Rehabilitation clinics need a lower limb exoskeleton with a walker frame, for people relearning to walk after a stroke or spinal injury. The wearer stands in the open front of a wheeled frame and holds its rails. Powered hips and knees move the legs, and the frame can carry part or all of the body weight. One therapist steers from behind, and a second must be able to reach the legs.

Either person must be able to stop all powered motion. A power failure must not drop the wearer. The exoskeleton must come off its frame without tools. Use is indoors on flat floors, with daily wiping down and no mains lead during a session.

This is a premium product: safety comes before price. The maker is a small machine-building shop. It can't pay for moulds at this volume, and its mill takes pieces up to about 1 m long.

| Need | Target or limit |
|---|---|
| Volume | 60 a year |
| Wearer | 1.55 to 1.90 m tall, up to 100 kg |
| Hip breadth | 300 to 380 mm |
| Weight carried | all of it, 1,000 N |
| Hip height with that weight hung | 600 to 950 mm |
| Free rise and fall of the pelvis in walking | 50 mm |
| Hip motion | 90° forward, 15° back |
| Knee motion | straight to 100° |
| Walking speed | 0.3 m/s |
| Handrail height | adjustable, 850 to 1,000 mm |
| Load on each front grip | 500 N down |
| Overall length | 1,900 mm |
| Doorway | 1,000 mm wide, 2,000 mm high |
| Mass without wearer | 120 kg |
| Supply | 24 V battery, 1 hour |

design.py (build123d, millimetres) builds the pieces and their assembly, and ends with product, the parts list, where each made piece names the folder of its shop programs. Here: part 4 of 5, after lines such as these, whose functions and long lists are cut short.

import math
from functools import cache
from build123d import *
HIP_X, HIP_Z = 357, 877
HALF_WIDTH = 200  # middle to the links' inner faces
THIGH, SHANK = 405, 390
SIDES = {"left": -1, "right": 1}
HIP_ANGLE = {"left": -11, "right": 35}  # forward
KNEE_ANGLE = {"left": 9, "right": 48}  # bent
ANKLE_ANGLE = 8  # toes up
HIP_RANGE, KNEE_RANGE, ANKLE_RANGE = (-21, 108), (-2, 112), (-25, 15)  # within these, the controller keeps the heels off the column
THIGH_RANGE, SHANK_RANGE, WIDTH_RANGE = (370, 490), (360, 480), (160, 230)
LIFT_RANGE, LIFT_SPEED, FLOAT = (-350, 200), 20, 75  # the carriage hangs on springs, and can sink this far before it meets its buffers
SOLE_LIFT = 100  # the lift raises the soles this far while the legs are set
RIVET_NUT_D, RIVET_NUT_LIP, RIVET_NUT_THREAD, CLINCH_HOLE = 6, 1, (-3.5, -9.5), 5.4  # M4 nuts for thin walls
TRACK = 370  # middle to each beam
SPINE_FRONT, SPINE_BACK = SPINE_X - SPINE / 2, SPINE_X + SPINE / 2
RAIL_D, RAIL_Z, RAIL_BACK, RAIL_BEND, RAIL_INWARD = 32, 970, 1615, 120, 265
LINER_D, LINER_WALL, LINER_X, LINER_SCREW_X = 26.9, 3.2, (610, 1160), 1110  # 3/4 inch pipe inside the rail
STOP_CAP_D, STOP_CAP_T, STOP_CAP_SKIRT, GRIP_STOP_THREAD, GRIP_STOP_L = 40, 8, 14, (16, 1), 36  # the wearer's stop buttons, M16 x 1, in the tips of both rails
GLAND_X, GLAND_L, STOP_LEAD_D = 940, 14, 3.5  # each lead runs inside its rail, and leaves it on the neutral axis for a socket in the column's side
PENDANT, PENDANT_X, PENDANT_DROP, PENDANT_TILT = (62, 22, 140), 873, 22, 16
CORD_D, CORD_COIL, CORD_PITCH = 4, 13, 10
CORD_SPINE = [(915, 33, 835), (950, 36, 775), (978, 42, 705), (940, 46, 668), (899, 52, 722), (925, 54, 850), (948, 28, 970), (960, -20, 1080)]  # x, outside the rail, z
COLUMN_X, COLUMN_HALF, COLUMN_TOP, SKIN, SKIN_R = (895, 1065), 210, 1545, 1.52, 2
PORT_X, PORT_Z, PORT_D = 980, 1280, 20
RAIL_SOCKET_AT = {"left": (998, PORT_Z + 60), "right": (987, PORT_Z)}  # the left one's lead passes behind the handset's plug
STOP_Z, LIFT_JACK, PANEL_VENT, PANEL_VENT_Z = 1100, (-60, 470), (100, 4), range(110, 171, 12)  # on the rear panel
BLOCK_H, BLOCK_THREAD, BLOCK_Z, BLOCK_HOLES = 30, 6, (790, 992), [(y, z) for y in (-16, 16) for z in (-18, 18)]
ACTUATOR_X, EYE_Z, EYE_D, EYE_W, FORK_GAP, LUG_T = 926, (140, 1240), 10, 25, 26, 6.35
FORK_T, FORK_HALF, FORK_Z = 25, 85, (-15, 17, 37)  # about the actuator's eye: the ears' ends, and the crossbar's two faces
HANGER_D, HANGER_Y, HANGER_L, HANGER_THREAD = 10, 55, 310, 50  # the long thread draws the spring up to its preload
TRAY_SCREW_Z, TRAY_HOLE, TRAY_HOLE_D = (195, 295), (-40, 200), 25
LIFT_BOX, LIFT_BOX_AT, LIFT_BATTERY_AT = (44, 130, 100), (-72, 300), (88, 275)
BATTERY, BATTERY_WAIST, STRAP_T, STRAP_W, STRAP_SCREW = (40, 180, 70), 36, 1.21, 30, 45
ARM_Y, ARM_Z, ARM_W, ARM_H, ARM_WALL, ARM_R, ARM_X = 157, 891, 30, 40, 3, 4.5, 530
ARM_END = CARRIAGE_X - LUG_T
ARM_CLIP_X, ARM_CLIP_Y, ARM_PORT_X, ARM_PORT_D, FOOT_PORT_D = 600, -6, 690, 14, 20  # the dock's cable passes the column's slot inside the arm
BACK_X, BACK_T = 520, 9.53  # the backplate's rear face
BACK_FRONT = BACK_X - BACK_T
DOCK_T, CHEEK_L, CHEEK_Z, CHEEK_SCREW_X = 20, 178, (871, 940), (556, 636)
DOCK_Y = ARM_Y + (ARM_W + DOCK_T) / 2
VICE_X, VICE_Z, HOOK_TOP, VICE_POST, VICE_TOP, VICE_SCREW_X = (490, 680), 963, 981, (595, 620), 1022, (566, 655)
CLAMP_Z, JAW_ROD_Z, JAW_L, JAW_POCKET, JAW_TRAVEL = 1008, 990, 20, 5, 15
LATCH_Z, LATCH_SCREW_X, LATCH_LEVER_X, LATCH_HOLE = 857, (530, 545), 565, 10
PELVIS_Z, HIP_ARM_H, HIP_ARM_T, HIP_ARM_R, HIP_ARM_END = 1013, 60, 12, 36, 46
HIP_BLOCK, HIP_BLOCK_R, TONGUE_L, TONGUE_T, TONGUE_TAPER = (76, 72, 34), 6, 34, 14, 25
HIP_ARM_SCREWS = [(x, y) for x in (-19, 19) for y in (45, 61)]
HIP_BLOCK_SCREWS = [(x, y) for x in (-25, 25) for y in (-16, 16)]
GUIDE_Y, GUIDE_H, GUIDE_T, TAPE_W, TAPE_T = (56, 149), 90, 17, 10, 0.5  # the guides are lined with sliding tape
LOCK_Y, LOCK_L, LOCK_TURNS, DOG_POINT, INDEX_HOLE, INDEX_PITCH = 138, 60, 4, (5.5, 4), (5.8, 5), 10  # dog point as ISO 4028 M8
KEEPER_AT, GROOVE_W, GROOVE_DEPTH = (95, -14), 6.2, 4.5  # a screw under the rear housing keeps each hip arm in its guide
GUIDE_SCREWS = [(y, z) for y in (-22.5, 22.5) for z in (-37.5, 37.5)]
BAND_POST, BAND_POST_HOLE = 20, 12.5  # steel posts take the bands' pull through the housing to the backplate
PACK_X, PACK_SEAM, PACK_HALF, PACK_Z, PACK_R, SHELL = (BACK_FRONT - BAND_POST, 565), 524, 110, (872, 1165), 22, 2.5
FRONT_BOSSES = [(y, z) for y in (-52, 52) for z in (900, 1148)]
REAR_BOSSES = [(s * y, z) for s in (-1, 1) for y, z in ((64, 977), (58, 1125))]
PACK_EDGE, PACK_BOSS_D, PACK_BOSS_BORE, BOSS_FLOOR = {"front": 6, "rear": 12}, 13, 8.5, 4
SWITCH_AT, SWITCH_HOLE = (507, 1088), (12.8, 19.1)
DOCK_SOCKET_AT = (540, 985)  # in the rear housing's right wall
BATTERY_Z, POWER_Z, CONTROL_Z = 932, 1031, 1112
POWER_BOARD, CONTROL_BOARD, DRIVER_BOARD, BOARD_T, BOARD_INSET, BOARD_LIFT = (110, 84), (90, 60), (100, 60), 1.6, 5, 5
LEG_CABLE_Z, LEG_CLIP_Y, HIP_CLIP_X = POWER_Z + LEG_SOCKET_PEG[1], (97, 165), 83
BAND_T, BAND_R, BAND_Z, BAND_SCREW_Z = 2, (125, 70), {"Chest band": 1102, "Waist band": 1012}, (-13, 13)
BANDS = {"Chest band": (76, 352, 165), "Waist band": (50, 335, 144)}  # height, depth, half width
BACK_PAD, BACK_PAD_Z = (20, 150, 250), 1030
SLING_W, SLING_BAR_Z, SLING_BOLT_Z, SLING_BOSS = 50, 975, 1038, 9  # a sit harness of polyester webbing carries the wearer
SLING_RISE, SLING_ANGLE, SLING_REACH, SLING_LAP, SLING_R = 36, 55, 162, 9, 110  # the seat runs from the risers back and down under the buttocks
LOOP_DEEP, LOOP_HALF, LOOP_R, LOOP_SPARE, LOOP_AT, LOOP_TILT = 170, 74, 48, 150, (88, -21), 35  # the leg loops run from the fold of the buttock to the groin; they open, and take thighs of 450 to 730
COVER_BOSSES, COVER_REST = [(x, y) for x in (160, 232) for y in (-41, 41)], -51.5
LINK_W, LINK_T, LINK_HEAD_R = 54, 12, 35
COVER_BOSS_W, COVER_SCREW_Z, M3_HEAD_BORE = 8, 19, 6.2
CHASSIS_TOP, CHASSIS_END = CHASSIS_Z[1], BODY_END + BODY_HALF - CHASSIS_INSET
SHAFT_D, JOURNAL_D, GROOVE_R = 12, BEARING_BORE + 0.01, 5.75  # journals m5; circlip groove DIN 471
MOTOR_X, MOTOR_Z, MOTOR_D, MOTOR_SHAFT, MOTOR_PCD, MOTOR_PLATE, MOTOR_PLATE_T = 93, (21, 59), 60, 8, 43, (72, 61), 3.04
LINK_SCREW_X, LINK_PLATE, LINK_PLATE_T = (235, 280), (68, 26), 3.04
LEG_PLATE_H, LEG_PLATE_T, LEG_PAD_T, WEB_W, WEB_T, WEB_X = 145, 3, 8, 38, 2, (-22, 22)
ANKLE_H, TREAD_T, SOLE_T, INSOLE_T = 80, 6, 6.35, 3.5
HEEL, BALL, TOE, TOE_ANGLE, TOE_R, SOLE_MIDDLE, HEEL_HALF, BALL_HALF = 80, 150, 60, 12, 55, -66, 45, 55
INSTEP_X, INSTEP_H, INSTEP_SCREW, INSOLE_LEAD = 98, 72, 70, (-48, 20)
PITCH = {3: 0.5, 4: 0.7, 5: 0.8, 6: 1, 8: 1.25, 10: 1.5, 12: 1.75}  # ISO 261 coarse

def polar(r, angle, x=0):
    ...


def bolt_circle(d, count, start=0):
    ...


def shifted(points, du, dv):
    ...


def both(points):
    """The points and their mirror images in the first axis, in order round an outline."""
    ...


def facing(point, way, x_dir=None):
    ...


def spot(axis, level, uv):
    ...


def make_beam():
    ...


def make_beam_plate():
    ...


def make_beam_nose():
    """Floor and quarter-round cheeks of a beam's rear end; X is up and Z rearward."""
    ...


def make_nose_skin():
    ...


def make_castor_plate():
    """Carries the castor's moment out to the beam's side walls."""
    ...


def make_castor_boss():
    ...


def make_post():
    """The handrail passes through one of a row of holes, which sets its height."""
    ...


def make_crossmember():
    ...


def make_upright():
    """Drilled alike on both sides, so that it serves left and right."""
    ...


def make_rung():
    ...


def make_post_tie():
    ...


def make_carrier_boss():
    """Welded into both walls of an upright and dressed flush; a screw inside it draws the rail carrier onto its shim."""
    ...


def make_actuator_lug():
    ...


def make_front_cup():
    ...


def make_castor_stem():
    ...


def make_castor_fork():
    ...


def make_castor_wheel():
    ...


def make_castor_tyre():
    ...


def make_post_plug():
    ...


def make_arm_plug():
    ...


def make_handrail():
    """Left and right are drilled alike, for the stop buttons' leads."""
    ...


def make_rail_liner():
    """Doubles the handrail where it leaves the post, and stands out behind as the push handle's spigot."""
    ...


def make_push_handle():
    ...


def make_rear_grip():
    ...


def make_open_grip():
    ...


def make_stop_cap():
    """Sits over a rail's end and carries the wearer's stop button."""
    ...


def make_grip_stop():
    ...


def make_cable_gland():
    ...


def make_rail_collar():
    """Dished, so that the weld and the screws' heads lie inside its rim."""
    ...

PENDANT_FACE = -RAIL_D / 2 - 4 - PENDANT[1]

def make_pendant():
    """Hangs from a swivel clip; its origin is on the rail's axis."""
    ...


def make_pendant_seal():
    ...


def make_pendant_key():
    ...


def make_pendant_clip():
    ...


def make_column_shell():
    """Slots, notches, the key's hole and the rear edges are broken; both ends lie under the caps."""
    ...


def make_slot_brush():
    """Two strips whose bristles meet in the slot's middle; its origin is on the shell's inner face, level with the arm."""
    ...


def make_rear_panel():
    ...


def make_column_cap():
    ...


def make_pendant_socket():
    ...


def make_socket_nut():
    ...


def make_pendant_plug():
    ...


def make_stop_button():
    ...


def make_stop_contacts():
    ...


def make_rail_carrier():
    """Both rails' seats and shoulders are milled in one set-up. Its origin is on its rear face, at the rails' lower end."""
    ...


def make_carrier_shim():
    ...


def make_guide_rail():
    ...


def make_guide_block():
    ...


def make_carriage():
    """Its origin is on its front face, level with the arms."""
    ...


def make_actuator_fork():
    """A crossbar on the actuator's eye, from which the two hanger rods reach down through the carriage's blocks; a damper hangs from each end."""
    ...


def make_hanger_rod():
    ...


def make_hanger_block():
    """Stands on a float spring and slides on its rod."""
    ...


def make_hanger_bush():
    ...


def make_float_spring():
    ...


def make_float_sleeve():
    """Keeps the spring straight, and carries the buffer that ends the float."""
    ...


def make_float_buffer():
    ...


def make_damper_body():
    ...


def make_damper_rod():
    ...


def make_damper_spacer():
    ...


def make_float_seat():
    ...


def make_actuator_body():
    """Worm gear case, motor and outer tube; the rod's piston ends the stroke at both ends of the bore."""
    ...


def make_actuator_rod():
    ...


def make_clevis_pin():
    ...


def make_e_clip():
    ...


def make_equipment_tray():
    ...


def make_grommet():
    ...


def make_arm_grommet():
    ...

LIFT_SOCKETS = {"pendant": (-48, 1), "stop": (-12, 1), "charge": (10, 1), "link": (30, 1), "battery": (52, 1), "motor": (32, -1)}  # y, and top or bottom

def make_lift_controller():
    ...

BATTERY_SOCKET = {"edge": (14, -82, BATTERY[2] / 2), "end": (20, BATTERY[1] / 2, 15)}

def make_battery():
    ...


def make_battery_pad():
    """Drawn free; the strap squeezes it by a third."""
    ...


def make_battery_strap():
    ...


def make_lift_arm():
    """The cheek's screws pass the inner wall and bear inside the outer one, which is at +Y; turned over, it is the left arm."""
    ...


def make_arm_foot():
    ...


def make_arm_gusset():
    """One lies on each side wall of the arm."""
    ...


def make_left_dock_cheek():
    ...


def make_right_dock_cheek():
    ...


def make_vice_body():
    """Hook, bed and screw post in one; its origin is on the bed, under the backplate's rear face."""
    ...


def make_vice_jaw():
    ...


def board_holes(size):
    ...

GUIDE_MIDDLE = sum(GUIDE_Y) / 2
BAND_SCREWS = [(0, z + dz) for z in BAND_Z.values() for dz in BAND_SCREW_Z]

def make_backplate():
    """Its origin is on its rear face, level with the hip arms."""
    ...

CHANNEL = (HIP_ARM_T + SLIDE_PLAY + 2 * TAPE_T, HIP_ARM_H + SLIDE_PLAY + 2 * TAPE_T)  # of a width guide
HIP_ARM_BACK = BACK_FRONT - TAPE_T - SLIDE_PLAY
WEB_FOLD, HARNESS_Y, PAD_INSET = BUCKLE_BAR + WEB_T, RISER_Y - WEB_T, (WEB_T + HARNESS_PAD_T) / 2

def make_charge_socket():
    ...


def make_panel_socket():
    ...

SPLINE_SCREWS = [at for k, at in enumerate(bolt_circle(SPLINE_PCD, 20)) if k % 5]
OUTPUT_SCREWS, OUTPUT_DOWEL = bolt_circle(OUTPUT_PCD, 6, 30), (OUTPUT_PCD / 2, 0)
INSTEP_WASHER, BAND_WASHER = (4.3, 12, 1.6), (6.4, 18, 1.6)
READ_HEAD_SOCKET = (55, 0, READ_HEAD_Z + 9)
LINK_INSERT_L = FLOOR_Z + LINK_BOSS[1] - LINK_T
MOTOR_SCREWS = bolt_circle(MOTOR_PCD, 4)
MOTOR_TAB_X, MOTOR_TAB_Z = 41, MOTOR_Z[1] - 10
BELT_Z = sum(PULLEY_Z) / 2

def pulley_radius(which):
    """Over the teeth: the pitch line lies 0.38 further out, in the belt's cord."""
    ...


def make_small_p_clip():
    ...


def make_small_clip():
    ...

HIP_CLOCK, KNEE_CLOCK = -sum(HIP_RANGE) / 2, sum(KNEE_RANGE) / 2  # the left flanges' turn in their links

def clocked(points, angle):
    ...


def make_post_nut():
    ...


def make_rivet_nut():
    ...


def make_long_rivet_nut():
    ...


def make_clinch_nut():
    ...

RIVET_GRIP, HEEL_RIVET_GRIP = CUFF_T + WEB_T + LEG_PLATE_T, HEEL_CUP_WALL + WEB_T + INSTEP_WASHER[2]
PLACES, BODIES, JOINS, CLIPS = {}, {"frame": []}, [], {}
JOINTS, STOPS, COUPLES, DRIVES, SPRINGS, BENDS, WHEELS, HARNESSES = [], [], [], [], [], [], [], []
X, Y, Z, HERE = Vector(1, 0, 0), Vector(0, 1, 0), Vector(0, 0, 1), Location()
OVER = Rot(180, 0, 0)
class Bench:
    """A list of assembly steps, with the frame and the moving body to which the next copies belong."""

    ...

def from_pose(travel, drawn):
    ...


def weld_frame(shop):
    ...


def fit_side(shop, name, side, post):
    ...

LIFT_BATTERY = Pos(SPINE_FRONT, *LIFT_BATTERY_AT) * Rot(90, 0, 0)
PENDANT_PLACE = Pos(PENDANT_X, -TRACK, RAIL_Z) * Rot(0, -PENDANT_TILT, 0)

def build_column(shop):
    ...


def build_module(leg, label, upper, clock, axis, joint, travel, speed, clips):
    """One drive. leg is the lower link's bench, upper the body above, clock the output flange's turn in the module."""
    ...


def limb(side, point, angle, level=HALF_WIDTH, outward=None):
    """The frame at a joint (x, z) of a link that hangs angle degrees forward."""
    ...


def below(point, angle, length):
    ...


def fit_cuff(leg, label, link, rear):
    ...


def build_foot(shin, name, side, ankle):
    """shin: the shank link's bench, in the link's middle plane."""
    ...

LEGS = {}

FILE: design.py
def build_leg(exo, name, side):
    rear, hip, thigh_angle = -side, (HIP_X, HIP_Z), HIP_ANGLE[name]
    knee, shank_angle = below(hip, thigh_angle, THIGH), thigh_angle - KNEE_ANGLE[name]
    ankle, flat = below(knee, shank_angle, SHANK), HALF_WIDTH + LINK_T * (side > 0)
    slide = exo.on(name + " hip arm")
    arm = slide.put("Hip arm", Pos(HIP_X, side * HALF_WIDTH, PELVIS_Z) * (OVER if side < 0 else HERE), Y * side, 160)
    slide.screwed_clip(name + " arm", "Large P clip", (HIP_X + HIP_CLIP_X, side * (HALF_WIDTH + TONGUE_T + HIP_ARM_T), PELVIS_Z), Y * side, (X + Z * 2) * rear)
    keeper, = exo.screws("Cap screw M6x14", X, BACK_X, [(side * KEEPER_AT[0], PELVIS_Z + KEEPER_AT[1])])
    lock = exo.on(name + " width lock", facing((HIP_ARM_BACK, side * LOCK_Y, PELVIS_Z), X))
    knob = lock.put("Width knob", HERE, Z, 20)
    lock.joint(lock.body, "screw", exo.body, Z, (0, 0, BACK_T / 2), pitch=PITCH[8], range=[0, 360 * LOCK_TURNS])  # as far as setting needs; it screws right out
    guide = slide.on(place=Pos(BACK_FRONT, side * GUIDE_MIDDLE, PELVIS_Z))
    guide.setting(name + " hip width", exo.body, Y * side, WIDTH_RANGE, HALF_WIDTH, [knob, arm], [[keeper, arm]] * 2, after={lock.body: 360 * LOCK_TURNS})
    upright = slide.on(place=limb(side, (HIP_X, PELVIS_Z), 0))
    upright.put("Hip block", Rot(0, 0, 180 * (side > 0)), -Z)
    upright.screws("Countersunk screw M6x25", Z, TONGUE_T + HIP_ARM_T, [(x, rear * y) for x, y in HIP_ARM_SCREWS])
    slide.put("Hip link", limb(side, hip, 0, flat, -1), Y * rear)
    upright.screws("Button screw M6x25", -Z, 0, HIP_BLOCK_SCREWS)
    thigh, shank = exo.on(name + " thigh", limb(side, hip, thigh_angle)), exo.on(name + " shank", limb(side, knee, shank_angle))
    encoder = {sign: {"encoder " + seat: ("Small", seat, sign) for seat in ("motor", "wall")} for sign in (side, rear)}
    hip_clips = {**encoder[rear], **{seat: ("Large", seat, side) for seat in ("head", "neck", "motor", "wall")}, "exit": ("Large", "exit", rear)}
    knee_clips = {**encoder[side], "entry": ("Large", "entry", rear), "exit": ("Small", "exit", rear)}
    joints = (
        (thigh, "hip", slide.body, HIP_CLOCK + thigh_angle, Z * side, from_pose(HIP_RANGE, thigh_angle), 80, hip_clips),
        (shank, "knee", name + " thigh link", KNEE_CLOCK - KNEE_ANGLE[name], Z * rear, from_pose(KNEE_RANGE, KNEE_ANGLE[name]), 150, knee_clips),
    )
    for leg, joint, upper, clock, axis, travel, speed, clips in joints:
        label = f"{name} {joint}"
        module, parts = build_module(leg, label, upper, rear * clock, axis, joint, travel, speed, clips)
        leg.group(label + " module", module, Z)
        leg.on(upper).screws("Button screw M6x22", -Z, 0, clocked(OUTPUT_SCREWS, rear * clock))
        if joint == "hip":
            lower, setting = exo.on(name + " thigh link", limb(side, knee, thigh_angle, flat, -1)), (THIGH_RANGE, THIGH)
            link = lower.put("Thigh link", HERE, Z * side, 20)
        else:
            lower, setting = Bench(limb(side, ankle, shank_angle, HALF_WIDTH + LINK_T / 2, -1), name + " shank link"), (SHANK_RANGE, SHANK)
            link, parts["insole"], parts["sole"] = build_foot(lower, name, side, limb(side, ankle, shank_angle + ANKLE_ANGLE, HALF_WIDTH + LINK_T / 2, -1))
            leg.group(name + " lower leg", lower, -Z, 40)
        plate = leg.put("Link plate", Pos(sum(LINK_SCREW_X) / 2, 0, 0), -Z, 20)
        screws = leg.screws("Button screw M6x25", -Z, -LINK_PLATE_T, [(x, 0) for x in LINK_SCREW_X])
        lower.setting(leg.body + " length", leg.body, X, *setting, [plate, link], [[screw, link] for screw in screws[::-1]], after={"lift": SOLE_LIFT})
        LEGS[label] = {"bench": leg, "plate": plate, **parts}


def dress_leg(name):
    for joint, link in (("hip", "thigh"), ("knee", "shank")):
        leg = LEGS[f"{name} {joint}"]["bench"]
        lid = leg.aside()
        cover = lid.put(f"{name.title()} {link} cover")
        lid.screws("Insert M3x6", -Z, CHASSIS_TOP, COVER_BOSSES, 25, "press", cover)  # knurled, and melted in
        leg.group(f"{name} {link} cover", lid, Z)
        leg.screws("Cap screw M3x20", -Z, COVER_SCREW_Z, COVER_BOSSES)


def fit_harness(exo):
    """It comes sewn, with its pads; each riser's end is threaded round its buckle's locking bar, which clamps it, and then gets its stop."""
    risers = []
    for name, side in SIDES.items():
        hip = exo.on(name + " hip arm", Pos(HIP_X, 0, HIP_Z))
        anchor = hip.on(place=facing((0, side * HALF_WIDTH, SLING_BOLT_Z - HIP_Z), Y * -side, -Z))
        anchor.put("Sling buckle", HERE, Z, 10)
        anchor.screws("Button screw M8x20", Z, SLING_BOSS, [(0, 0)], 22)
        risers.append(hip.put("Sling riser", facing((0, 0, 0), X * -side, Z), in_place="threaded"))
        thigh = hip.on(place=Rot(0, LOOP_TILT, 0) * Pos(LOOP_AT[0], side * (HARNESS_Y - LOOP_HALF), LOOP_AT[1]) * (OVER if side > 0 else HERE))
        loop = thigh.put("Leg loop", join="sew", to=risers[-1], in_place="threaded")
        thigh.put("Loop pad", join="sew", to=loop, in_place="threaded")
        thigh.put("Loop buckle", Pos(-LOOP_DEEP - WEB_T / 2, 0, 0), along=loop)  # its halves part; drawn shut as one
    seat = exo.on("left hip arm", Pos(HIP_X, 0, HIP_Z + SLING_RISE) * Rot(0, 90 - SLING_ANGLE, 0))
    sling = seat.put("Pelvic sling", join="sew", to=risers, in_place="threaded")
    seat.put("Seat pad", join="sew", to=sling, in_place="threaded")


BATTERY_PLACE, PELVIS = Pos(BACK_X, 0, BATTERY_Z), Pos(PACK_SEAM, 0, PELVIS_Z)


def fit_socket(housing, piece, at):
    housing.screws(piece, Y, PACK_HALF, [at], 20)
    housing.screws("Panel nut", -Y, PACK_HALF - SHELL, [at], 15)


def build_exoskeleton(exo):
    plate = exo.put("Backplate", Pos(BACK_X, 0, PELVIS_Z))
    for name, side in SIDES.items():
        seat = exo.on(place=Pos(BACK_FRONT, side * GUIDE_MIDDLE, PELVIS_Z))
        lined = seat.aside()
        guide = lined.put("Width guide", OVER if side < 0 else HERE)
        for up in (-1, 1):
            edge = up * (HIP_ARM_H - TAPE_W) / 2
            seat.put("Slide tape", facing((0, 0, edge), -X, Y), -X, 10, "glue", plate)
            lined.put("Slide tape", facing((-CHANNEL[0], 0, edge), X, Y), X, 20, "glue", guide)
            lined.put("Slide tape", facing((-CHANNEL[0] / 2, 0, up * CHANNEL[1] / 2), Z * -up, Y), Z * -up, 10, "glue", guide)
        seat.group(name + " width guide", lined, -X)
        exo.screws("Button screw M6x25", X, BACK_X, shifted(GUIDE_SCREWS, side * GUIDE_MIDDLE, PELVIS_Z))
        for label, y in zip(("inner", "ear"), LEG_CLIP_Y):
            exo.clip(f"{name} {label}", "Large clip", plate, (BACK_X, side * y, LEG_CABLE_Z), X, Y * side)
    exo.screws("Band post", -X, BACK_FRONT, BAND_SCREWS)
    exo.put("Battery pad", BATTERY_PLACE, X, 10, "glue", exo.put("Battery", BATTERY_PLACE, X))
    exo.put("Battery strap", BATTERY_PLACE * Rot(90, 0, 0), X)
    exo.screws("Button screw M4x8", X, BACK_X + STRAP_T, [(0, BATTERY_Z - STRAP_SCREW), (0, BATTERY_Z + STRAP_SCREW)])
    for piece, size, z in (("Power board", POWER_BOARD, POWER_Z), ("Control board", CONTROL_BOARD, CONTROL_Z)):
        exo.screws("Board spacer", X, BACK_X, shifted(board_holes(size), 0, z))
        exo.put(piece, facing((BACK_X + BOARD_LIFT, 0, z), X, Y), X)
        exo.screws("Cap screw M3x5", X, BACK_X + BOARD_LIFT + BOARD_T, shifted(board_holes(size), 0, z))
    tub = exo.aside()
    front = tub.put("Housing front", PELVIS)
    tub.put("Rocker switch", facing((SWITCH_AT[0], -PACK_HALF, SWITCH_AT[1]), -Y, Z), -Y, 25, "press", front)  # it snaps in on barbs of its own
    fit_socket(tub, "Charge socket", SWITCH_AT)
    exo.group("housing front", tub, -X)
    exo.screws("Cap screw M4x12", -X, BACK_FRONT - BOSS_FLOOR, FRONT_BOSSES)
    for name, side in SIDES.items():
        build_leg(exo, name, side)
    for name in SIDES:
        dress_leg(name)
    for label, leg in LEGS.items():
        fit_cuff(leg["bench"], label, "thigh" if "hip" in label else "shank", -SIDES[label.split()[0]])
    lid = exo.aside()
    lid.put("Housing rear", PELVIS)
    fit_socket(lid, "Dock socket", DOCK_SOCKET_AT)
    exo.group("housing rear", lid, X)
    exo.screws("Cap screw M4x12", X, BACK_X + BOSS_FLOOR, REAR_BOSSES, 60)
    bands = [exo.put(name, Pos(PACK_X[0], 0, z), -X, 20) for name, z in BAND_Z.items()]
    exo.screws("Band washer", -X, PACK_X[0] - BAND_T, BAND_SCREWS)
    exo.screws("Button screw M6x12", -X, PACK_X[0] - BAND_T - BAND_WASHER[2], BAND_SCREWS)
    exo.put("Back pad", Pos(PACK_X[0] - BAND_T, 0, BACK_PAD_Z), -X, 30, "glue", bands)  # hook-and-loop tape
    for strap, (name, z) in zip(bands, BAND_Z.items()):
        exo.put(name.replace("band", "buckle"), Pos(PACK_X[0] - BANDS[name][1] - BAND_T / 2, 0, z), along=strap)
    fit_harness(exo)


def dock(shop):
    lift = shop.on("carriage")
    for arm, (name, side) in enumerate(SIDES.items(), 1):
        vice = lift.on(place=Pos(BACK_X, side * DOCK_Y, 0))
        vice.put(f"{name.title()} dock cheek", Pos(0, 0, ARM_Z), Y * side, 40)
        lift.screws("Cap screw M8x14", Y * -side, side * (ARM_Y + ARM_W / 2 - ARM_WALL), [(x, ARM_Z) for x in CHEEK_SCREW_X], 60)
        lift.put("Arm plug", facing((ARM_X, side * ARM_Y, ARM_Z), -X, Y), -X, 20, "press", f"Lift arm-{arm}")
        vice.put("Vice body", Pos(0, 0, VICE_Z), Z)
        vice.screws("Countersunk screw M6x35", Z, VICE_Z, [(x - BACK_X, 0) for x in VICE_SCREW_X])
        jaw = vice.on(name + " jaw").put("Vice jaw", Pos(0, 0, VICE_Z), Z)
        vice.on(name + " jaw").put("Dowel 6x100", facing((8, 0, JAW_ROD_Z), X), X, 100, "press", jaw)
    exo = lift.aside()
    build_exoskeleton(exo)
    lift.group("exoskeleton", exo, path=[[0, 0, HOOK_TOP - VICE_Z + 1], [-700, 0, 0]])
    for k, (name, side) in enumerate(SIDES.items(), 1):
        vice, screw = lift.on(place=Pos(BACK_X, side * DOCK_Y, 0)), facing((JAW_L - JAW_POCKET, 0, CLAMP_Z), X, (0, 0.4, 1))
        spindle, jaw, turns = vice.on(name + " clamp"), f"Vice jaw-{k}", 360 * JAW_TRAVEL / PITCH[10]
        unit = [spindle.copy("Clamp screw", screw), spindle.copy("Clamp handle", screw)]
        vice.step(unit, X, 100)
        spindle.joint(spindle.body, "screw", lift.body, X, (VICE_POST[0] - BACK_X + 10, 0, CLAMP_Z), pitch=PITCH[10], range=[0, turns])  # as far as docking needs; it screws right out
        vice.on(name + " jaw", Pos(0, 0, JAW_ROD_Z)).setting(name + " jaw", lift.body, X, (0, JAW_TRAVEL), 0, [unit[0], jaw], [[jaw, "Backplate-1"], [jaw, unit[0]]], after={spindle.body: turns})
        latch = vice.on(place=Pos(0, 0, LATCH_Z))
        latch.step([latch.copy("Latch"), latch.copy("Latch lever", Pos(LATCH_LEVER_X - BACK_X, 0, -18)), latch.copy("Latch knob", facing((56, 0, -7), X))], X, 20)  # the lever draws the pin back; drawn shut
        latch.screws("Cap screw M5x16", -Z, CHEEK_Z[0] - LATCH_Z - 6, [(x - BACK_X, 0) for x in LATCH_SCREW_X])


def build_robot():
    shop = Bench()
    weld_frame(shop)
    for post, (name, side) in enumerate(SIDES.items(), 1):
        fit_side(shop, name, side, f"Post-{post}")
    build_column(shop)
    dock(shop)
    return shop.steps


# Wiring
# Rail    Source                                 Volts  Amps   Feeds
# VBAT    back battery                           24     22.6   the fuses F1 to F3; charged through F4 and D5
# +24V    a leg's 15 A fuse, soft start, relay   24     11.3   its hip driver, and through it the knee driver (7.4), at rated torque and full speed
# ON      fuse F3, rocker switch                 24     0.1    the 3.3 V converter; the relays' coils through the stop loop
# +3V3    converter on each power, driver board  3.3    0.2    control board; Hall sensors, encoders and insole
# LIFT    column battery                         24     5      lift controller and actuator
# Each motor's phases, its Hall sensors and encoder, and the joint's absolute encoder go to J3, J4 and J5 of the driver beside it,
# and each insole to J6 of the knee's driver. The three stop buttons, on the column and at both front grips, lie in series in three
# chains: one stops the lift, one drops both relays, and one shuts both soft starts. The control board reads the lift's height
# and moves it over LIFT_A and LIFT_B (RS-485, with a TVS array at its plug); while the legs are powered, the handset's keys act only through it.
# Each pole of a leg's bus has two AWG18 silicone wires (26 A together) on two 9 A contacts; its 15 A fuse holds 16.5 A at most.
BUS, PHASES = ["+24V", "+24V", "CANH", "GND", "GND", "CANL"], ["U", "V", "W"]  # the nets of each plug, from pin 1 on
MOTOR_NETS = ["+3V3", "GND", "H1", "H2", "H3", "A", "B", "NTC"]
ENCODER_NETS = ["+3V3", "GND", "CS", "SCK", "MISO", "MOSI"]
INSOLE_NETS = ["+3V3", "F1", "F2", "F3", "F4"]
LINK_NETS = ["+3V3", "GND", "CANH", "CANL", "ENABLE", "VBAT_SENSE", "STOP_SENSE", "CHOP_SENSE", "START", "BUS_SENSE", "LIFT_A", "LIFT_B"]
STOP_CHAINS = [["LIFT_STOP", "LIFT_MID", "LIFT_LEFT", "LIFT_RUN"], ["ON", "COIL_MID", "COIL_LEFT", "COIL"], ["GATES", "GATES_MID", "GATES_LEFT", "GATES_LOW"]]  # before, between and behind the buttons: column, right grip, left grip
GRIP_NETS = {"left": [net for chain in STOP_CHAINS for net in chain[2:]], "right": [net for chain in STOP_CHAINS for net in chain[1:3]]}
STOP_NETS, LIFT_NETS = [net for chain in STOP_CHAINS[1:] for net in chain[::3]], ["LIFT_A", "LIFT_B", "GND"]
DOCK_NETS = STOP_NETS + LIFT_NETS
ACTUATOR_NETS = ["UP", "DOWN", "HALL_PLUS", "HALL_MINUS", "HALL_A", "HALL_B"]
LEG_AMPS, KNEE_AMPS = 11.3, 7.4
COLOURS = ["red", "black", "yellow", "green", "blue", "white", "orange", "grey", "brown", "violet", "pink", "white"]
POWER, BUS_WIRE, LIGHT, LIFT_WIRE, PAIR, SIGNAL = "AWG16 silicone", "AWG18 silicone", "AWG22 silicone", "AWG24 flex", "AWG26 flex", "AWG28 flex"


def straight(nets, size, amps):
    return [[net, f"a.{k}", f"b.{k}", f"{size} {COLOURS[k - 1]}", amps] for k, net in enumerate(nets, 1)]


def two_wires(nets, size, amps, a=(1, 2), b=(1, 2)):
    return [[net, f"a.{i}", f"b.{j}", f"{size} {colour}", amps] for net, i, j, colour in zip(nets, a, b, COLOURS)]


def bus_wires(plus, amps):
    """The CAN pair is twisted inside the sleeve."""
    nets = [plus if net == BUS[0] else net for net in BUS]
    return [light if "CAN" in light[0] else heavy for heavy, light in zip(straight(nets, BUS_WIRE, amps / 2), straight(nets, PAIR, 0.05))]


def socket(board, ref, **more):
    return {"board": board, "ref": ref, **more}


def soldered(lugs, on, d, count):
    """An end on a ring of solder lugs, which stand round the Z of the bench."""
    return lugs.end(on, "solder", (0, 0, 0), Z, pins={str(k): lugs.point(u, v, 0) for k, (u, v) in enumerate(bolt_circle(d, count), 1)})


def harness(name, after, a, b, way, wires=(), cover=None, **more):
    """One run from end a to end b; way lists free lengths, clips and the points that the fitter leads it by."""
    holds = {label: CLIPS[label] for label in way if isinstance(label, str)}
    run = {"via": ["a", *way, "b"], **({"cover": cover} if cover else {})}
    HARNESSES.append({"name": name, "after": after, "ends": {"a": a, "b": b}, "holds": holds, "runs": [run], "wires": wires, **more})


def wire_module(label, wall):
    """wall: the sign of Y on the side that the encoder's lead takes."""
    parts = LEGS[label]
    leg, board, motor = parts["bench"], parts["board"], parts["motor"]
    p, x = leg.point, MOTOR_X + MOTOR_TAB_X
    harness(label + " phases", board, socket(board, "J3", out=leg.way(-X)), leg.end(motor, "lead", (x, 8, MOTOR_TAB_Z), X, row=Y), [40], straight(PHASES, POWER, 9))
    harness(label + " sensors", board, socket(board, "J4"), leg.end(motor, "JST GH 8", (x, -9, MOTOR_TAB_Z), X, row=Y), [110, p(200, -18, 50)], straight(MOTOR_NETS, SIGNAL, 0.05), "twisted")
    way = [150, p(205, 12 * wall, 56), label + " encoder wall", 35, label + " encoder motor", 85, p(58, 26 * wall, 42)]
    harness(label + " encoder", parts["head"], socket(board, "J5", after=board), leg.end(parts["head"], "JST GH 6", READ_HEAD_SOCKET, Z, row=Y), way, straight(ENCODER_NETS, SIGNAL, 0.05), "sleeve")


def wire_leg(name, side, outlet):
    hip, knee, rear = LEGS[name + " hip"], LEGS[name + " knee"], -side
    thigh, shank, sole_bench = hip["bench"].point, knee["bench"].point, knee["sole"]
    way = [54, name + " inner", 69, name + " ear", 159, [527, side * 206, 1040], [495, side * 236, 1048], name + " arm", 226, [425, side * 238, 960], thigh(*polar(66, side * 150), 39.5), thigh(*polar(54, side * 130), 39.5), name + " hip head",
           55, thigh(4, side * 53, 39.5), name + " hip neck", 76, name + " hip motor", 35, name + " hip wall", 135, thigh(190, side * 22, 62)]
    inlet = {"keyed": "the bus passes through, so J1 and J2 may change places"}
    harness(name + " hip bus", hip["plate"], socket("Power board-1", outlet, out=[0, side, 0]), socket(hip["board"], "J1", **inlet), way, bus_wires(f"+24V_{name[0].upper()}>+24V", LEG_AMPS), "sleeve")
    way = [100, thigh(266, 6, 62), thigh(272, 8, 45), name + " hip exit", 355, thigh(335, rear * 110, 45), shank(60, rear * 110, 60), name + " knee entry", 160, shank(125, rear * 32, 41), shank(190, rear * 14, 62)]
    harness(name + " knee bus", knee["plate"], socket(hip["board"], "J2", **inlet), socket(knee["board"], "J1", **inlet), way, bus_wires("+24V", KNEE_AMPS), "sleeve")
    lead = sole_bench.end(knee["insole"], "lead", (INSOLE_LEAD[0], INSOLE_T / 2, side * INSOLE_LEAD[1]), Z * side)
    way = [100, shank(245, -4, 48), name + " knee exit", 320, shank(290, rear * 68, 39.5), shank(SHANK - 20, rear * 95, 50), sole_bench.point(INSOLE_LEAD[0] - 5, 15, side * (45 - SOLE_MIDDLE)), name + " foot", 48]
    cable = {"kind": "5x0.08 robot cable", "d": 3.2, "from": "a", "to": "b", "cores": [[net, str(k), str(k), COLOURS[k - 1], 0.01] for k, net in enumerate(INSOLE_NETS, 1)]}
    harness(name + " insole", knee["plate"], socket(knee["board"], "J6", fitted_in_place=True), lead, way, cables=[cable])


def wire_pelvis(shop):
    board, after, (x, z) = "Power board-1", "Hip arm-1", SWITCH_AT
    battery = shop.on(place=BATTERY_PLACE).end("Battery-2", "lead", BATTERY_SOCKET["edge"], Z)
    harness("back battery", after, socket(board, "J1", out=[0, -1, 0]), battery, [57], two_wires(["VBAT", "GND"], "AWG12 silicone", 2 * LEG_AMPS, a=(2, 1)))
    harness("control link", after, socket(board, "J7"), socket("Control board-1", "J1"), [45], straight(LINK_NETS, SIGNAL, 0.2))
    switch = shop.end("Rocker switch-1", "spade 4.8", (x, 17 - PACK_HALF, z), Y, row=Z, pitch=7)
    harness("switch", after, socket(board, "J4"), switch, [90, [532, -72, z - 8]], two_wires(["STANDBY", "ON"], LIGHT, 0.1))
    jack = shop.end("Charge socket-2", "solder", (x, PACK_HALF - 13, z), -Y, row=Z, pitch=4)
    harness("back charger", after, socket(board, "J5"), jack, [100, [532, 76, z - 8]], two_wires(["CHARGE", "GND"], LIGHT, 2, a=(1, 3)))
    x, z = DOCK_SOCKET_AT
    inside = soldered(shop.on(place=facing((x, PACK_HALF - 10, z), -Y, X)), "Dock socket-1", 5, len(DOCK_NETS))
    harness("stop inlet", "Panel nut-5", socket(board, "J6"), inside, [125, [x + 12, 30, z - 5]], straight(DOCK_NETS, SIGNAL, 0.05), "sleeve")

def wire_column(shop):
    after, box = "@column shell", shop.on(place=Pos(SPINE_FRONT, *LIFT_BOX_AT))

    def port(use, plug):
        y, end = LIFT_SOCKETS[use]
        return box.end("Lift controller-1", plug, (23, y, end * (LIFT_BOX[2] / 2 + 2)), Z * end, row=Y)

    battery = shop.on(place=LIFT_BATTERY).end("Battery-1", "lead", BATTERY_SOCKET["end"], Y)
    harness("lift battery", after, port("battery", "XT30"), battery, [130], two_wires(["LIFT", "LIFT_GND"], POWER, 5))
    motor = shop.end("Actuator body-1", "lead", (ACTUATOR_X + 28, 0, TRAY_HOLE[1]), X)
    harness("actuator", after, port("motor", "Mini-Fit 2x3"), motor, [125, [SPINE_FRONT, *TRAY_HOLE]], straight(ACTUATOR_NETS, BUS_WIRE, 5)[:2] + straight(ACTUATOR_NETS, PAIR, 0.02)[2:], "sleeve")
    jack = shop.end("Charge socket-1", "solder", (SPINE_BACK + SKIN - 13, *LIFT_JACK), -X, row=Y, pitch=4)
    harness("lift charger", after, port("charge", "JST XH 2"), jack, [160], two_wires(["LIFT_CHARGE", "LIFT_GND"], LIGHT, 2), "twisted")
    inside = shop.end("Pendant socket-1", "solder", (PORT_X, 16 - COLUMN_HALF, PORT_Z), Y, row=Z, pitch=4)
    harness("pendant inlet", after, port("pendant", "JST XH 3"), inside, [436, [1030, -120, 570], "pendant", 410, "high", 142], straight(["KEYS", "KEY_UP", "KEY_DOWN"], PAIR, 0.01), "sleeve")
    contacts = shop.end("Stop contacts-1", "ferrule", (SPINE_BACK - 26, 0, STOP_Z - 15), -Z, row=Y, pitch=8)
    plug = shop.end("Dock socket-1", "M8 8", (DOCK_SOCKET_AT[0], PACK_HALF + 3, DOCK_SOCKET_AT[1]), Y, after="@exoskeleton", exit=[0, 0, -1], fitted_in_place=True)
    left, right = [soldered(shop.on(place=facing(spot("Y", side * (COLUMN_HALF - 10), RAIL_SOCKET_AT[name]), Y * -side)), f"Rail socket-{k}", 5, len(GRIP_NETS[name])) for k, (name, side) in enumerate(SIDES.items(), 1)]
    ways = [["a", 80, "fork", 240, "loop", 675, [985, 75, 585], "carriage", 472, [982, 150, ARM_Z - 8], [ARM_END, ARM_Y, ARM_Z], [ARM_PORT_X + 30, ARM_Y, ARM_Z - 5], [ARM_PORT_X, ARM_Y, ARM_Z + ARM_H / 2], [ARM_PORT_X - 25, ARM_Y, ARM_Z + 36], "arm", 100, "b"],
            ["c", 438, [1030, -40, 570], "link", 135, [994, -10, 835], "loop"],
            ["d", 438, [1030, -80, 570], "stop", 255, "fork"],
            ["e", 142, "rail", 235, [1020, 70, 1090], "fork"],
            ["f", 226, "grip", 224, [1020, -70, 1090], "fork"]]
    chains = [("d.1", "a.1"), ("a.2", "e.1"), ("e.2", "f.1"), ("f.2", "d.2"), ("b.1", "a.3"), ("a.4", "e.3"), ("e.4", "f.3"), ("f.4", "b.2"), ("b.3", "a.5"), ("a.6", "e.5"), ("e.6", "f.5"), ("f.6", "b.4")]
    wires = [[net, *ends, f"{LIFT_WIRE if net in STOP_CHAINS[0] else SIGNAL} {colour}", 0.05] for net, ends, colour in zip(sum(STOP_CHAINS, []), chains, COLOURS)]
    wires += [[net, f"c.{k}", *rest] for k, (net, _, *rest) in enumerate(straight(DOCK_NETS, PAIR, 0.05)[len(STOP_NETS):], 1)]  # the RS-485 pair is twisted
    holds = {"fork": {"at": [SPINE_BACK - 26, 0, STOP_Z - 90], "along": [0, 0, -1]}, **{label: CLIPS[label] for label in ("link", "loop", "carriage", "arm", "stop", "rail", "grip")}}
    HARNESSES.append({"name": "stop loop", "after": after, "ends": {"a": contacts, "b": plug, "c": port("link", "JST PH 3"), "d": port("stop", "JST PH 2"), "e": right, "f": left},
                      "holds": holds, "runs": [{"via": via, "cover": "sleeve"} for via in ways], "wires": wires})


def wire_grip_stop(shop):
    """Each rail's plug is pulled to move the rail to another height; that opens all three chains, as the button does."""
    for unit, (name, side) in enumerate(SIDES.items(), 1):
        x, z = RAIL_SOCKET_AT[name]
        lugs = soldered(shop.on(place=facing((GRIP_STOP_L - STOP_CAP_T, side * TRACK, RAIL_Z), X)), f"Grip stop-{unit}", 9, len(GRIP_NETS[name]))
        plug = shop.end(f"Rail socket-{unit}", "M8 6", (x, side * (COLUMN_HALF + 3), z), Y * side, after="@rear panel", exit=[0, 0, -1], fitted_in_place=True)
        cable = {"kind": "6x0.08 robot cable", "d": STOP_LEAD_D, "from": "a", "to": "b", "cores": [[net, str(k), str(k), COLOURS[k - 1], 0.05] for k, net in enumerate(GRIP_NETS[name], 1)]}
        way = [960, [LINER_X[0], side * TRACK, RAIL_Z], [GLAND_X - 25, side * (TRACK + 7), RAIL_Z], name + " gland", z - 760, [GLAND_X + 10, side * 290, RAIL_Z - 60], [x - 12, side * (COLUMN_HALF + 25), RAIL_Z + 60]]  # long enough for the rail's lowest hole
        harness(name + " grip stop", f"Cable gland-{unit}", lugs, plug, way, cables=[cable])


def pendant_cord():
    """The handset's own coiled lead, which hangs in a loop over the rail."""
    rail = Bench(PENDANT_PLACE)
    start = rail.point(0, PENDANT_FACE + 9, -PENDANT[2] / 2 - PENDANT_DROP - 22)
    spine = Spline([(x, -TRACK - y, z) for x, y, z in CORD_SPINE])
    count = 6 * round(spine.length / CORD_PITCH)
    coil = [Plane(spine @ (k / count), z_dir=spine % (k / count), x_dir=Y.cross(spine % (k / count))).from_local_coords(polar(CORD_COIL / 2, 60 * k)) for k in range(count + 1)]
    through = [["frame", start, rail.way(-Z)], *[["frame", [round(v, 1) for v in p]] for p in coil], ["frame", [PORT_X, -COLUMN_HALF - 12, PORT_Z - 26], [0, 0, 1]]]
    return {"d": CORD_D, "finish": "#dcdad2 plastic", "through": through}


def wire_robot():
    for (name, side), outlet in zip(SIDES.items(), ("J2", "J3")):
        wire_module(name + " hip", -side)
        wire_module(name + " knee", side)
        wire_leg(name, side, outlet)
    wire_pelvis(Bench())
    wire_column(Bench())
    wire_grip_stop(Bench())


WHITE, RED, GREY, BLACK = "#ebe9e4 paint", "#b3261e paint", "#c9cbcc paint", "black plastic"
STEEL, ALUMINIUM, SHEET_ALUMINIUM = "mild steel S235", "aluminium 6061-T6", "aluminium 5052-H32"
MADE = [  # material, finish, pieces
    (STEEL, WHITE, "Beam, Beam plate, Beam nose, Nose skin, Castor plate, Castor boss, Crossmember, Upright, Rung, Post tie, Carrier boss, Actuator lug, Rail collar, Arm foot, Arm gusset"),
    ("structural steel S355", WHITE, "Post, Handrail, Push handle, Lift arm"),
    ("structural steel S355", "zinc steel", "Rail liner"),
    ("galvanised steel DX51D", "zinc steel", "Battery strap"),
    ("stainless steel 304", "stainless steel", "Link plate, Hanger rod, Float seat, Stop guard"),
    ("steel C45", "blackened steel", "Output flange, Input shaft"),
    ("spring steel", "steel", "Ankle spring, Float spring"),
    (SHEET_ALUMINIUM, WHITE, "Column shell, Rear panel, Column cap"),
    (SHEET_ALUMINIUM, "aluminium", "Equipment tray, Motor plate, Cuff bracket"),
    (ALUMINIUM, WHITE, "Left dock cheek, Right dock cheek"),
    (ALUMINIUM, "#e6b800 paint", "Stop cap"),
    (ALUMINIUM, "aluminium", "Front cup, Rail carrier, Carriage, Actuator fork, Hanger block, Damper spacer, Vice body, Vice jaw, Width guide, Hip block, Chassis, Input cover, Ankle block, Ankle cheek"),
    ("aluminium 7075-T6", "aluminium", "Backplate, Hip arm, Hip link, Thigh link, Shank link, Left footplate, Right footplate"),
    ("PA12", RED, "Left thigh cover, Right thigh cover, Left shank cover, Right shank cover, Housing rear"),
    ("PA12", WHITE, "Housing front"),
    ("PA12", GREY, "Heel cup"),
    ("ABS", "light grey plastic", "Leg plate"),
    ("acetal (POM)", "white plastic", "Float sleeve"),
    ("foam", "black rubber", "Leg pad, Back pad, Battery pad"),
    ("fabric", "black fabric", "Chest band, Waist band, Thigh strap, Shank strap, Strap tail, Instep strap, Instep tab, Ankle strap, Ankle tab, Pelvic sling, Sling riser, Leg loop, Seat pad, Loop pad"),
    ("rubber NR", "black rubber", "Tread, Float buffer"),
    ("TPU", "#c98a2b plastic", "Hip stop, Knee stop"),
    ("FR4", "green plastic", "Power board, Control board, Driver board"),
]
BOUGHT = {  # each unit's pieces, with finish, material and grams
    "swivel castor 75 mm with brake, M12 stem, 100 kg": [("Castor stem", "zinc steel", "steel", 110), ("Castor fork", "zinc steel", "steel", 250), ("Castor wheel", "grey plastic", "PA6", 70), ("Castor tyre", "dark grey rubber", "polyurethane", 40)],
    "ribbed tube plug 80 x 60": [("Post plug", "white plastic", "LDPE", 20)],
    "ribbed tube plug 40 x 30": [("Arm plug", "white plastic", "LDPE", 5)],
    "foam grip 32 x 38 x 245, open ends": [("Open grip", "black rubber", "foam", 18)],
    "foam grip 32 x 42 x 520, closed end": [("Rear grip", "black rubber", "foam", 60)],
    "two-key handset 24 V with rail clip, coiled lead and DIN plug": [("Pendant", "#dcdad2 plastic", "ABS", 130), ("Pendant seal", "dark grey rubber", "TPE", 2), ("Pendant key", "dark grey plastic", "ABS", 0.5), ("Pendant clip", "#dcdad2 plastic", "acetal", 7), ("Pendant plug", "#dcdad2 plastic", "PVC", 8)],
    "DIN panel socket with nut, 20 mm hole": [("Pendant socket", BLACK, "PA6", 10), ("Socket nut", BLACK, "PA6", 1)],
    "emergency stop button 22 mm, latching, three NC contacts 24 V 3 A": [("Stop button", "red plastic", "PA6", 30), ("Stop contacts", BLACK, "PA6", 35)],
    "emergency stop button 16 mm, latching, three NC contacts 24 V 1 A, solder lugs": [("Grip stop", "red plastic", "PA6", 20)],
    "cable gland M8 for 3 to 5 mm": [("Cable gland", "chrome", "brass", 7)],
    "profile guide rail size 20 x 920": [("Guide rail", "steel", "steel", 2030)],
    "laminated shim washer 6.4 x 18 x 3, peelable in 0.05": [("Carrier shim", "stainless steel", "steel", 2.6)],
    "ball guide block size 20, 17 kN": [("Guide block", "steel", "steel", 300)],
    "medical linear actuator 24 V 120 W, 3000 N, stroke 550, push only, worm gear, self-locking screw, backup nut, manual lowering, limit switches, Hall encoder": [("Actuator body", "grey plastic", "aluminium", 2600), ("Actuator rod", "stainless steel", "steel", 750)],
    "self-adhesive double brush strip for a 36 mm slot": [("Slot brush", BLACK, "PA6", 70)],
    "flanged polymer bush 10 x 12 x 12": [("Hanger bush", "dark grey plastic", "PA6", 0.7)],
    "hydraulic damper 15 x 6, stroke 90, 900 N s/m, 800 N, no gas charge, eyes 8": [("Damper body", "black paint", "steel", 85), ("Damper rod", "chrome", "steel", 45)],
    "clevis pin 10 x 45 with groove, hardened": [("Clevis pin", "zinc steel", "steel", 33)],
    "actuator control box 24 V 10 A with fuse, stop input, position control, RS-485 and charging interlock": [("Lift controller", "light grey plastic", "ABS", 450)],
    "lithium-ion battery pack 24 V 7 Ah, 30 A, with protection board and thermistor": [("Battery", "#27509b plastic", "ABS", 960)],
    "T-handle screw M10 x 100": [("Clamp screw", "blackened steel", "steel", 70), ("Clamp handle", BLACK, "PA6", 25)],
    "cam-action locking plunger 8 mm with flange, lever and safety knob": [("Latch", "zinc steel", "steel", 140), ("Latch lever", BLACK, "PA6", 20), ("Latch knob", BLACK, "PA6", 4)],
    "star knob screw M8 x 56 with dog point": [("Width knob", BLACK, "steel", 38)],
    "sliding tape 10 x 0.5, PTFE on a stainless steel back": [("Slide tape", "dark grey plastic", "steel", 2.4)],
    "harness anchor buckle 50 mm with locking bar, M8, 10 kN": [("Sling buckle", "blackened steel", "steel", 95)],
    "quick-release harness buckle 50 mm, aluminium, with locking bar, 9 kN": [("Loop buckle", "black paint", "aluminium", 65)],
    "side-release buckle 76 mm": [("Chest buckle", BLACK, "acetal", 30)],
    "side-release buckle 50 mm": [("Waist buckle", BLACK, "acetal", 20)],
    "side-release buckle 38 mm": [("Strap buckle", "light grey plastic", "acetal", 14)],
    "side-release buckle 25 mm": [("Ankle buckle", BLACK, "acetal", 8)],
    "M8 panel socket, 8 pins": [("Dock socket", "chrome", "brass", 6)],
    "M8 panel socket, 6 pins": [("Rail socket", "chrome", "brass", 6)],
    "strain wave reducer size 20, 100:1, hat type with crossed roller bearing, 40 N m rated, 82 peak, 147 momentary": [("Circular spline", "steel", "steel", 120), ("Output bearing inner", "steel", "steel", 200), ("Output bearing outer", "steel", "steel", 290), ("Flexspline", "steel", "steel", 80), ("Wave generator", "steel", "steel", 120)],
    "flat brushless motor 60 mm, 24 V 160 W, 0.5 N m at 3050 rpm, with Hall sensors and encoder": [("Motor stator", "aluminium", "steel", 220), ("Motor rotor", "blackened steel", "steel", 140)],
    "absolute magnetic ring encoder 70 mm, 16 bit, 3.3 V: ring": [("Encoder ring", "blackened steel", "steel", 22)],
    "absolute magnetic ring encoder 70 mm, 16 bit, 3.3 V: read head": [("Read head", BLACK, "PBT", 4)],
    "timing pulley HTD 3M, 30 teeth, bore 8, two flanges": [("Motor pulley", "aluminium", "aluminium", 18)],
    "timing pulley HTD 3M, 36 teeth, bore 10, no flanges": [("Input pulley", "aluminium", "aluminium", 26)],
    "timing belt HTD 285-3M-9": [("Belt", "black rubber", "rubber CR", 7)],
    "radial lip seal 10 x 18 x 4, NBR": [("Lip seal", "black rubber", "rubber NBR", 2)],
    "parallel key DIN 6885 A 4 x 4 x 12": [("Shaft key", "steel", "steel", 1.4)],
    "circlip DIN 471 12 x 1": [("Circlip", "blackened steel", "spring steel", 0.5)],
    "countersunk rivet nut M4, knurled, for walls of 1 to 2": [("Rivet nut", "zinc steel", "steel", 1.3)],
    "countersunk rivet nut M4, knurled, for walls of 1.5 to 3": [("Long rivet nut", "zinc steel", "steel", 1.3)],
    "countersunk rivet nut M5, knurled, for walls of 1.5 to 3": [("Post nut", "zinc steel", "steel", 1.6)],
    "key-locking thread insert M6 in M10, 10 long": [("Link insert", "stainless steel", "steel", 3.5)],
    "thick washer DIN 7349 4.3": [("Instep washer", "zinc steel", "steel", 1.2)],
    "large washer ISO 7093 6": [("Band washer", "zinc steel", "steel", 2.8)],
    "rubber grommet, 25 mm hole, 19 bore": [("Grommet", "black rubber", "rubber", 2)],
    "rubber grommet, 14 mm hole, 8 bore": [("Arm grommet", "black rubber", "rubber", 1)],
    "hexagon spacer M6 x 20, male-female": [("Band post", "zinc steel", "steel", 13)],
    "hexagon spacer M4 x 25, male-female": [("Motor spacer", "aluminium", "aluminium", 3)],  # they lead the motor's heat to the chassis
    "hexagon spacer M3 x 5, male-female": [("Board spacer", "brass", "brass", 1)],
    "P-clip 6.4 mm, M4": [("Large P clip", BLACK, "PA6", 0.7)],
    "P-clip 3.4 mm, M4": [("Small P clip", BLACK, "PA6", 0.5)],
    "fir-tree cable clip 6.4 mm": [("Large clip", BLACK, "PA6", 0.4)],
    "fir-tree cable clip 3.4 mm": [("Small clip", BLACK, "PA6", 0.3)],
    "flanged polymer bush 12 x 14 x 7, for 150 MPa": [("Ankle bush", "dark grey plastic", "PEEK", 0.5)],
    "dowel pin ISO 8734 12 x 28, hardened and ground": [("Ankle pin", "steel", "steel", 24.5)],
    "sensor insole with four force-sensing resistors, 3.3 V": [("Insole", "dark grey rubber", "rubber", 50)],
}
STANDARD = {"Cap screw": "ISO4762", "Button screw": "ISO7380", "Countersunk screw": "ISO10642", "Set screw": "ISO4026", "Lock nut": "ISO7040", "Dowel": "ISO2338", "Insert": "INSERT"}
CATALOGUE = {"E clip": "DIN6799 8", "Bearing inner": "BEARING 6800", "Bearing outer": "BEARING 6800", "Gear seal": "ORING 74.5x1.5", "Flange seal": "ORING 54x1.5", "Washer": "ISO7089 M5", "Clinch nut": "CLINCH M4", "Rivet": f"RIVET 4x{RIVET_GRIP:g}", "Heel rivet": f"RIVET 4x{HEEL_RIVET_GRIP:g}", "Rocker switch": "SWITCH rocker", "Charge socket": "JACK 5.5x2.1", "Panel nut": "ISO4035 M8x1"}


def thread(d, start, end, male=False, pitch=None):
    return {"male": male, "d": d, "pitch": pitch or PITCH[d], "from": start, "to": end}


def threads(d, span, at, axis="Z"):
    return [thread(d, spot(axis, span[0], p), spot(axis, span[1], p)) for p in at]


THREADS = {
    "Castor stem": [thread(12, (0, 0, 0), (0, 0, 15), True)],
    "Pendant socket": [thread(PORT_D, (0, 0, 0), (0, 0, -16), True, 1)],
    "Socket nut": [thread(PORT_D, (0, 0, 0), (0, 0, 5), pitch=1)],
    "Guide block": threads(5, (-BLOCK_H, BLOCK_THREAD - BLOCK_H), BLOCK_HOLES, "X"),
    "Clamp screw": [thread(10, (0, 0, 100), (0, 0, 0), True)],
    "Width knob": [thread(8, (0, 0, LOCK_L - 8), (0, 0, 0), True)],
    "Hanger rod": [thread(HANGER_D, (0, 0, FORK_Z[1] - FORK_Z[2]), (0, 0, 0), True), thread(HANGER_D, (0, 0, HANGER_THREAD - HANGER_L), (0, 0, -HANGER_L), True)],
    "Actuator fork": threads(HANGER_D, FORK_Z[1:], both([(0, HANGER_Y)])),
    "Dock socket": [thread(8, (0, 0, 0), (0, 0, -10), True, 1)],
    "Rail socket": [thread(8, (0, 0, 0), (0, 0, -10), True, 1)],
    "Cable gland": [thread(8, (0, 0, 0), (0, 0, -6), True)],
    "Grip stop": [thread(GRIP_STOP_THREAD[0], (0, 0, 0), (0, 0, -12), True, GRIP_STOP_THREAD[1])],
    "Stop cap": [thread(GRIP_STOP_THREAD[0], (0, 0, -STOP_CAP_T), (0, 0, 0), pitch=GRIP_STOP_THREAD[1])],
    "Output bearing inner": threads(3, (31, 38), SPLINE_SCREWS),
    "Motor stator": threads(4, (MOTOR_Z[1], MOTOR_Z[1] - 7), MOTOR_SCREWS),
    "Motor pulley": threads(4, (pulley_radius("motor"), MOTOR_SHAFT / 2), [(0, BELT_Z)], "X"),
    "Input pulley": threads(4, (pulley_radius("input"), JOURNAL_D / 2), [(0, BELT_Z)], "X"),
    "Motor spacer": [thread(4, (0, 0, 0), (0, 0, -8), True), thread(4, (0, 0, 25), (0, 0, 16))],
    "Board spacer": [thread(3, (0, 0, 0), (0, 0, -6), True), thread(3, (0, 0, BOARD_LIFT), (0, 0, 0.5))],
    "Band post": [thread(6, (0, 0, 0), (0, 0, -8), True), thread(6, (0, 0, BAND_POST), (0, 0, BAND_POST - 9))],
    "Rivet nut": threads(4, RIVET_NUT_THREAD, [(0, 0)]),
    "Long rivet nut": threads(4, RIVET_NUT_THREAD, [(0, 0)]),
    "Post nut": threads(5, RIVET_NUT_THREAD, [(0, 0)]),
    "Link insert": [thread(10, (0, 0, LINK_INSERT_L), (0, 0, 0), True), thread(6, (0, 0, 0), (0, 0, LINK_INSERT_L))],
}
PIECES = {name: {"folder": name.lower().replace(" ", "_"), "material": material, "finish": finish} for material, finish, names in MADE for name in names.split(", ")}


def list_pieces():
    pieces = {**PIECES, **{name: {"bought": size} for name, size in CATALOGUE.items()}}
    for unit, parts in BOUGHT.items():
        pieces.update({name: {"bought": unit, "finish": finish, "material": material, "grams": grams} for name, finish, material, grams in parts})
    for name in PLACES.keys() - pieces.keys():
        kind, size = name.rsplit(" ", 1)
        pieces[name] = {"bought": f"{STANDARD[kind]} {size}"}
    for name, listed in THREADS.items():
        pieces[name]["threads"] = listed
    for name in ("Circlip", "Pendant clip", "Slot brush"):
        pieces[name]["flexible"] = True
    for name in ("Rivet nut", "Long rivet nut", "Post nut"):
        pieces[name]["set"] = True
    for name in ("Button screw M4x8", "Button screw M4x10", "Countersunk screw M6x25"):
        pieces[name]["finish"] = "blackened steel"
    return dict(sorted(pieces.items()))


# Hip, knee and ankle at each twelfth of a stride, from heel strike; the ankle follows the floor, and in the swing its spring
GAIT = [(18, 4, -3), (15, 9, -6), (8, 8, 0), (1, 6, 5), (-5, 5, 10), (-9, 5, 14), (-9, 22, 14), (0, 40, 14), (9, 56, 10), (22, 62, 10), (29, 46, 10), (25, 18, 6)]
STEP_SECONDS, SOLE_PLAY, WALKING_LIFT, LIFT_SHARE = 1.4, 3, 2, 0.5  # in sitting down, the lift takes this share of the drop and the float the rest
HALF_SIT = [(1, 6, 5), (9, 19, 10), (17, 31, 14), (25, 39, 14), (33, 47, 14), (41, 55, 14)]


def hip_height(hip, knee, ankle):
    """Over the sole's lowest point."""
    tread = [(x, ANKLE_H - rise) for x, rise in ((-HEEL, 0), (BALL + 7, 0), polar(TOE + 7, TOE_ANGLE, BALL + 7))]
    level, tilt = polar(1, hip - knee + ankle)
    return max(depth * level - x * tilt for x, depth in tread) - below(below((0, 0), hip, THIGH), hip - knee, SHANK)[1]


def ankle_ahead(hip, knee, _):
    return -below(below((0, 0), hip, THIGH), hip - knee, SHANK)[0]


def stride(legs, roll, lift, seconds):
    move = {"roll": round(roll), "lift": lift, "float": round(max(hip_height(*leg) for leg in legs) + SOLE_PLAY - HIP_Z - lift, 1)}
    for name, (hip, knee, ankle) in zip(SIDES, legs):
        move.update({name + " hip": hip - HIP_ANGLE[name], name + " knee": knee - KNEE_ANGLE[name], name + " ankle": ankle - ANKLE_ANGLE})
    return {"move": move, "seconds": round(seconds, 2), "steady": True}


def gait_show():
    show, roll, lift, count = [], 0, WALKING_LIFT, len(GAIT)
    half = count // 2
    for k in range(half - 1, half - 1 + count):
        stance = (k - 1) % half
        roll += ankle_ahead(*GAIT[stance]) - ankle_ahead(*GAIT[stance + 1])
        show.append(stride((GAIT[k % count], GAIT[(k + half) % count]), roll, lift, STEP_SECONDS / half))
    planted = roll + ankle_ahead(*GAIT[stance + 1])
    for leg in HALF_SIT + HALF_SIT[-2::-1]:
        before, lift = lift, WALKING_LIFT - round(LIFT_SHARE * (hip_height(*HALF_SIT[0]) - hip_height(*leg)))
        show.append(stride((leg, leg), planted - ankle_ahead(*leg), lift, max(abs(lift - before) / LIFT_SPEED, 0.4 if lift == before else 0.2)))
    return show


def copies(name, piece):
    return [place * piece for place in PLACES[name]]


if __name__ == "__main__":
    order = build_robot()
    wire_robot()
    assembly = Compound(children=[
        *copies("Crossmember", make_crossmember()),  # Crossmember
        *copies("Rung", make_rung()),  # Rung
        *copies("Actuator lug", make_actuator_lug()),  # Actuator lug
        *copies("Upright", make_upright()),  # Upright
        *copies("Carrier boss", make_carrier_boss()),  # Carrier boss
        *copies("Post tie", make_post_tie()),  # Post tie
        *copies("Beam", make_beam()),  # Beam
        *copies("Beam plate", make_beam_plate()),  # Beam plate
        *copies("Beam nose", make_beam_nose()),  # Beam nose
        *copies("Nose skin", make_nose_skin()),  # Nose skin
        *copies("Castor plate", make_castor_plate()),  # Castor plate
        *copies("Castor boss", make_castor_boss()),  # Castor boss
        *copies("Post", make_post()),  # Post
        *copies("Rivet nut", make_rivet_nut()),  # Rivet nut
        *copies("Long rivet nut", make_long_rivet_nut()),  # Long rivet nut
        *copies("Castor stem", make_castor_stem()),  # Castor stem
        *copies("Castor fork", make_castor_fork()),  # Castor fork
        *copies("Castor wheel", make_castor_wheel()),  # Castor wheel
        *copies("Castor tyre", make_castor_tyre()),  # Castor tyre
        *copies("Front cup", make_front_cup()),  # Front cup
        *copies("Post nut", make_post_nut()),  # Post nut
        *copies("Rail liner", make_rail_liner()),  # Rail liner
        *copies("Push handle", make_push_handle()),  # Push handle
        *copies("Handrail", make_handrail()),  # Handrail
        *copies("Rail collar", make_rail_collar()),  # Rail collar
        *copies("Rear grip", make_rear_grip()),  # Rear grip
        *copies("Open grip", make_open_grip()),  # Open grip
        *copies("Stop cap", make_stop_cap()),  # Stop cap
        *copies("Grip stop", make_grip_stop()),  # Grip stop
        *copies("Cable gland", make_cable_gland()),  # Cable gland
        *copies("Rail socket", make_panel_socket()),  # Rail socket
        *copies("Post plug", make_post_plug()),  # Post plug
        *copies("Equipment tray", make_equipment_tray()),  # Equipment tray
        *copies("Clinch nut", make_clinch_nut()),  # Clinch nut
        *copies("Grommet", make_grommet()),  # Grommet
        *copies("Rail carrier", make_rail_carrier()),  # Rail carrier
        *copies("Carrier shim", make_carrier_shim()),  # Carrier shim
        *copies("Guide rail", make_guide_rail()),  # Guide rail
        *copies("Guide block", make_guide_block()),  # Guide block
        *copies("Carriage", make_carriage()),  # Carriage
        *copies("Actuator fork", make_actuator_fork()),  # Actuator fork
        *copies("Hanger block", make_hanger_block()),  # Hanger block
        *copies("Hanger bush", make_hanger_bush()),  # Hanger bush
        *copies("Hanger rod", make_hanger_rod()),  # Hanger rod
        *copies("Float sleeve", make_float_sleeve()),  # Float sleeve
        *copies("Float spring", make_float_spring()),  # Float spring
        *copies("Float seat", make_float_seat()),  # Float seat
        *copies("Float buffer", make_float_buffer()),  # Float buffer
        *copies("Damper body", make_damper_body()),  # Damper body
        *copies("Damper rod", make_damper_rod()),  # Damper rod
        *copies("Damper spacer", make_damper_spacer()),  # Damper spacer
        *copies("Actuator body", make_actuator_body()),  # Actuator body
        *copies("Actuator rod", make_actuator_rod()),  # Actuator rod
        *copies("Clevis pin", make_clevis_pin()),  # Clevis pin
        *copies("E clip", make_e_clip()),  # E clip
        *copies("Arm foot", make_arm_foot()),  # Arm foot
        *copies("Lift arm", make_lift_arm()),  # Lift arm
        *copies("Arm gusset", make_arm_gusset()),  # Arm gusset
        *copies("Arm grommet", make_arm_grommet()),  # Arm grommet
        *copies("Small clip", make_small_clip()),  # Small clip
        *copies("Small P clip", make_small_p_clip()),  # Small P clip
        *copies("Lift controller", make_lift_controller()),  # Lift controller
        *copies("Battery", make_battery()),  # Battery
        *copies("Battery pad", make_battery_pad()),  # Battery pad
        *copies("Battery strap", make_battery_strap()),  # Battery strap
        *copies("Column shell", make_column_shell()),  # Column shell
        *copies("Slot brush", make_slot_brush()),  # Slot brush
        *copies("Pendant socket", make_pendant_socket()),  # Pendant socket
        *copies("Socket nut", make_socket_nut()),  # Socket nut
        *copies("Pendant plug", make_pendant_plug()),  # Pendant plug
        *copies("Rear panel", make_rear_panel()),  # Rear panel
        *copies("Stop button", make_stop_button()),  # Stop button
        *copies("Stop contacts", make_stop_contacts()),  # Stop contacts
        *copies("Charge socket", make_charge_socket()),  # Charge socket
        *copies("Column cap", make_column_cap()),  # Column cap
        *copies("Pendant clip", make_pendant_clip()),  # Pendant clip
        *copies("Pendant", make_pendant()),  # Pendant
        *copies("Pendant seal", make_pendant_seal()),  # Pendant seal
        *copies("Pendant key", make_pendant_key()),  # Pendant key
        *copies("Left dock cheek", make_left_dock_cheek()),  # Left dock cheek
        *copies("Arm plug", make_arm_plug()),  # Arm plug
        *copies("Vice body", make_vice_body()),  # Vice body
        *copies("Vice jaw", make_vice_jaw()),  # Vice jaw
        *copies("Right dock cheek", make_right_dock_cheek()),  # Right dock cheek
        *copies("Backplate", make_backplate()),  # Backplate
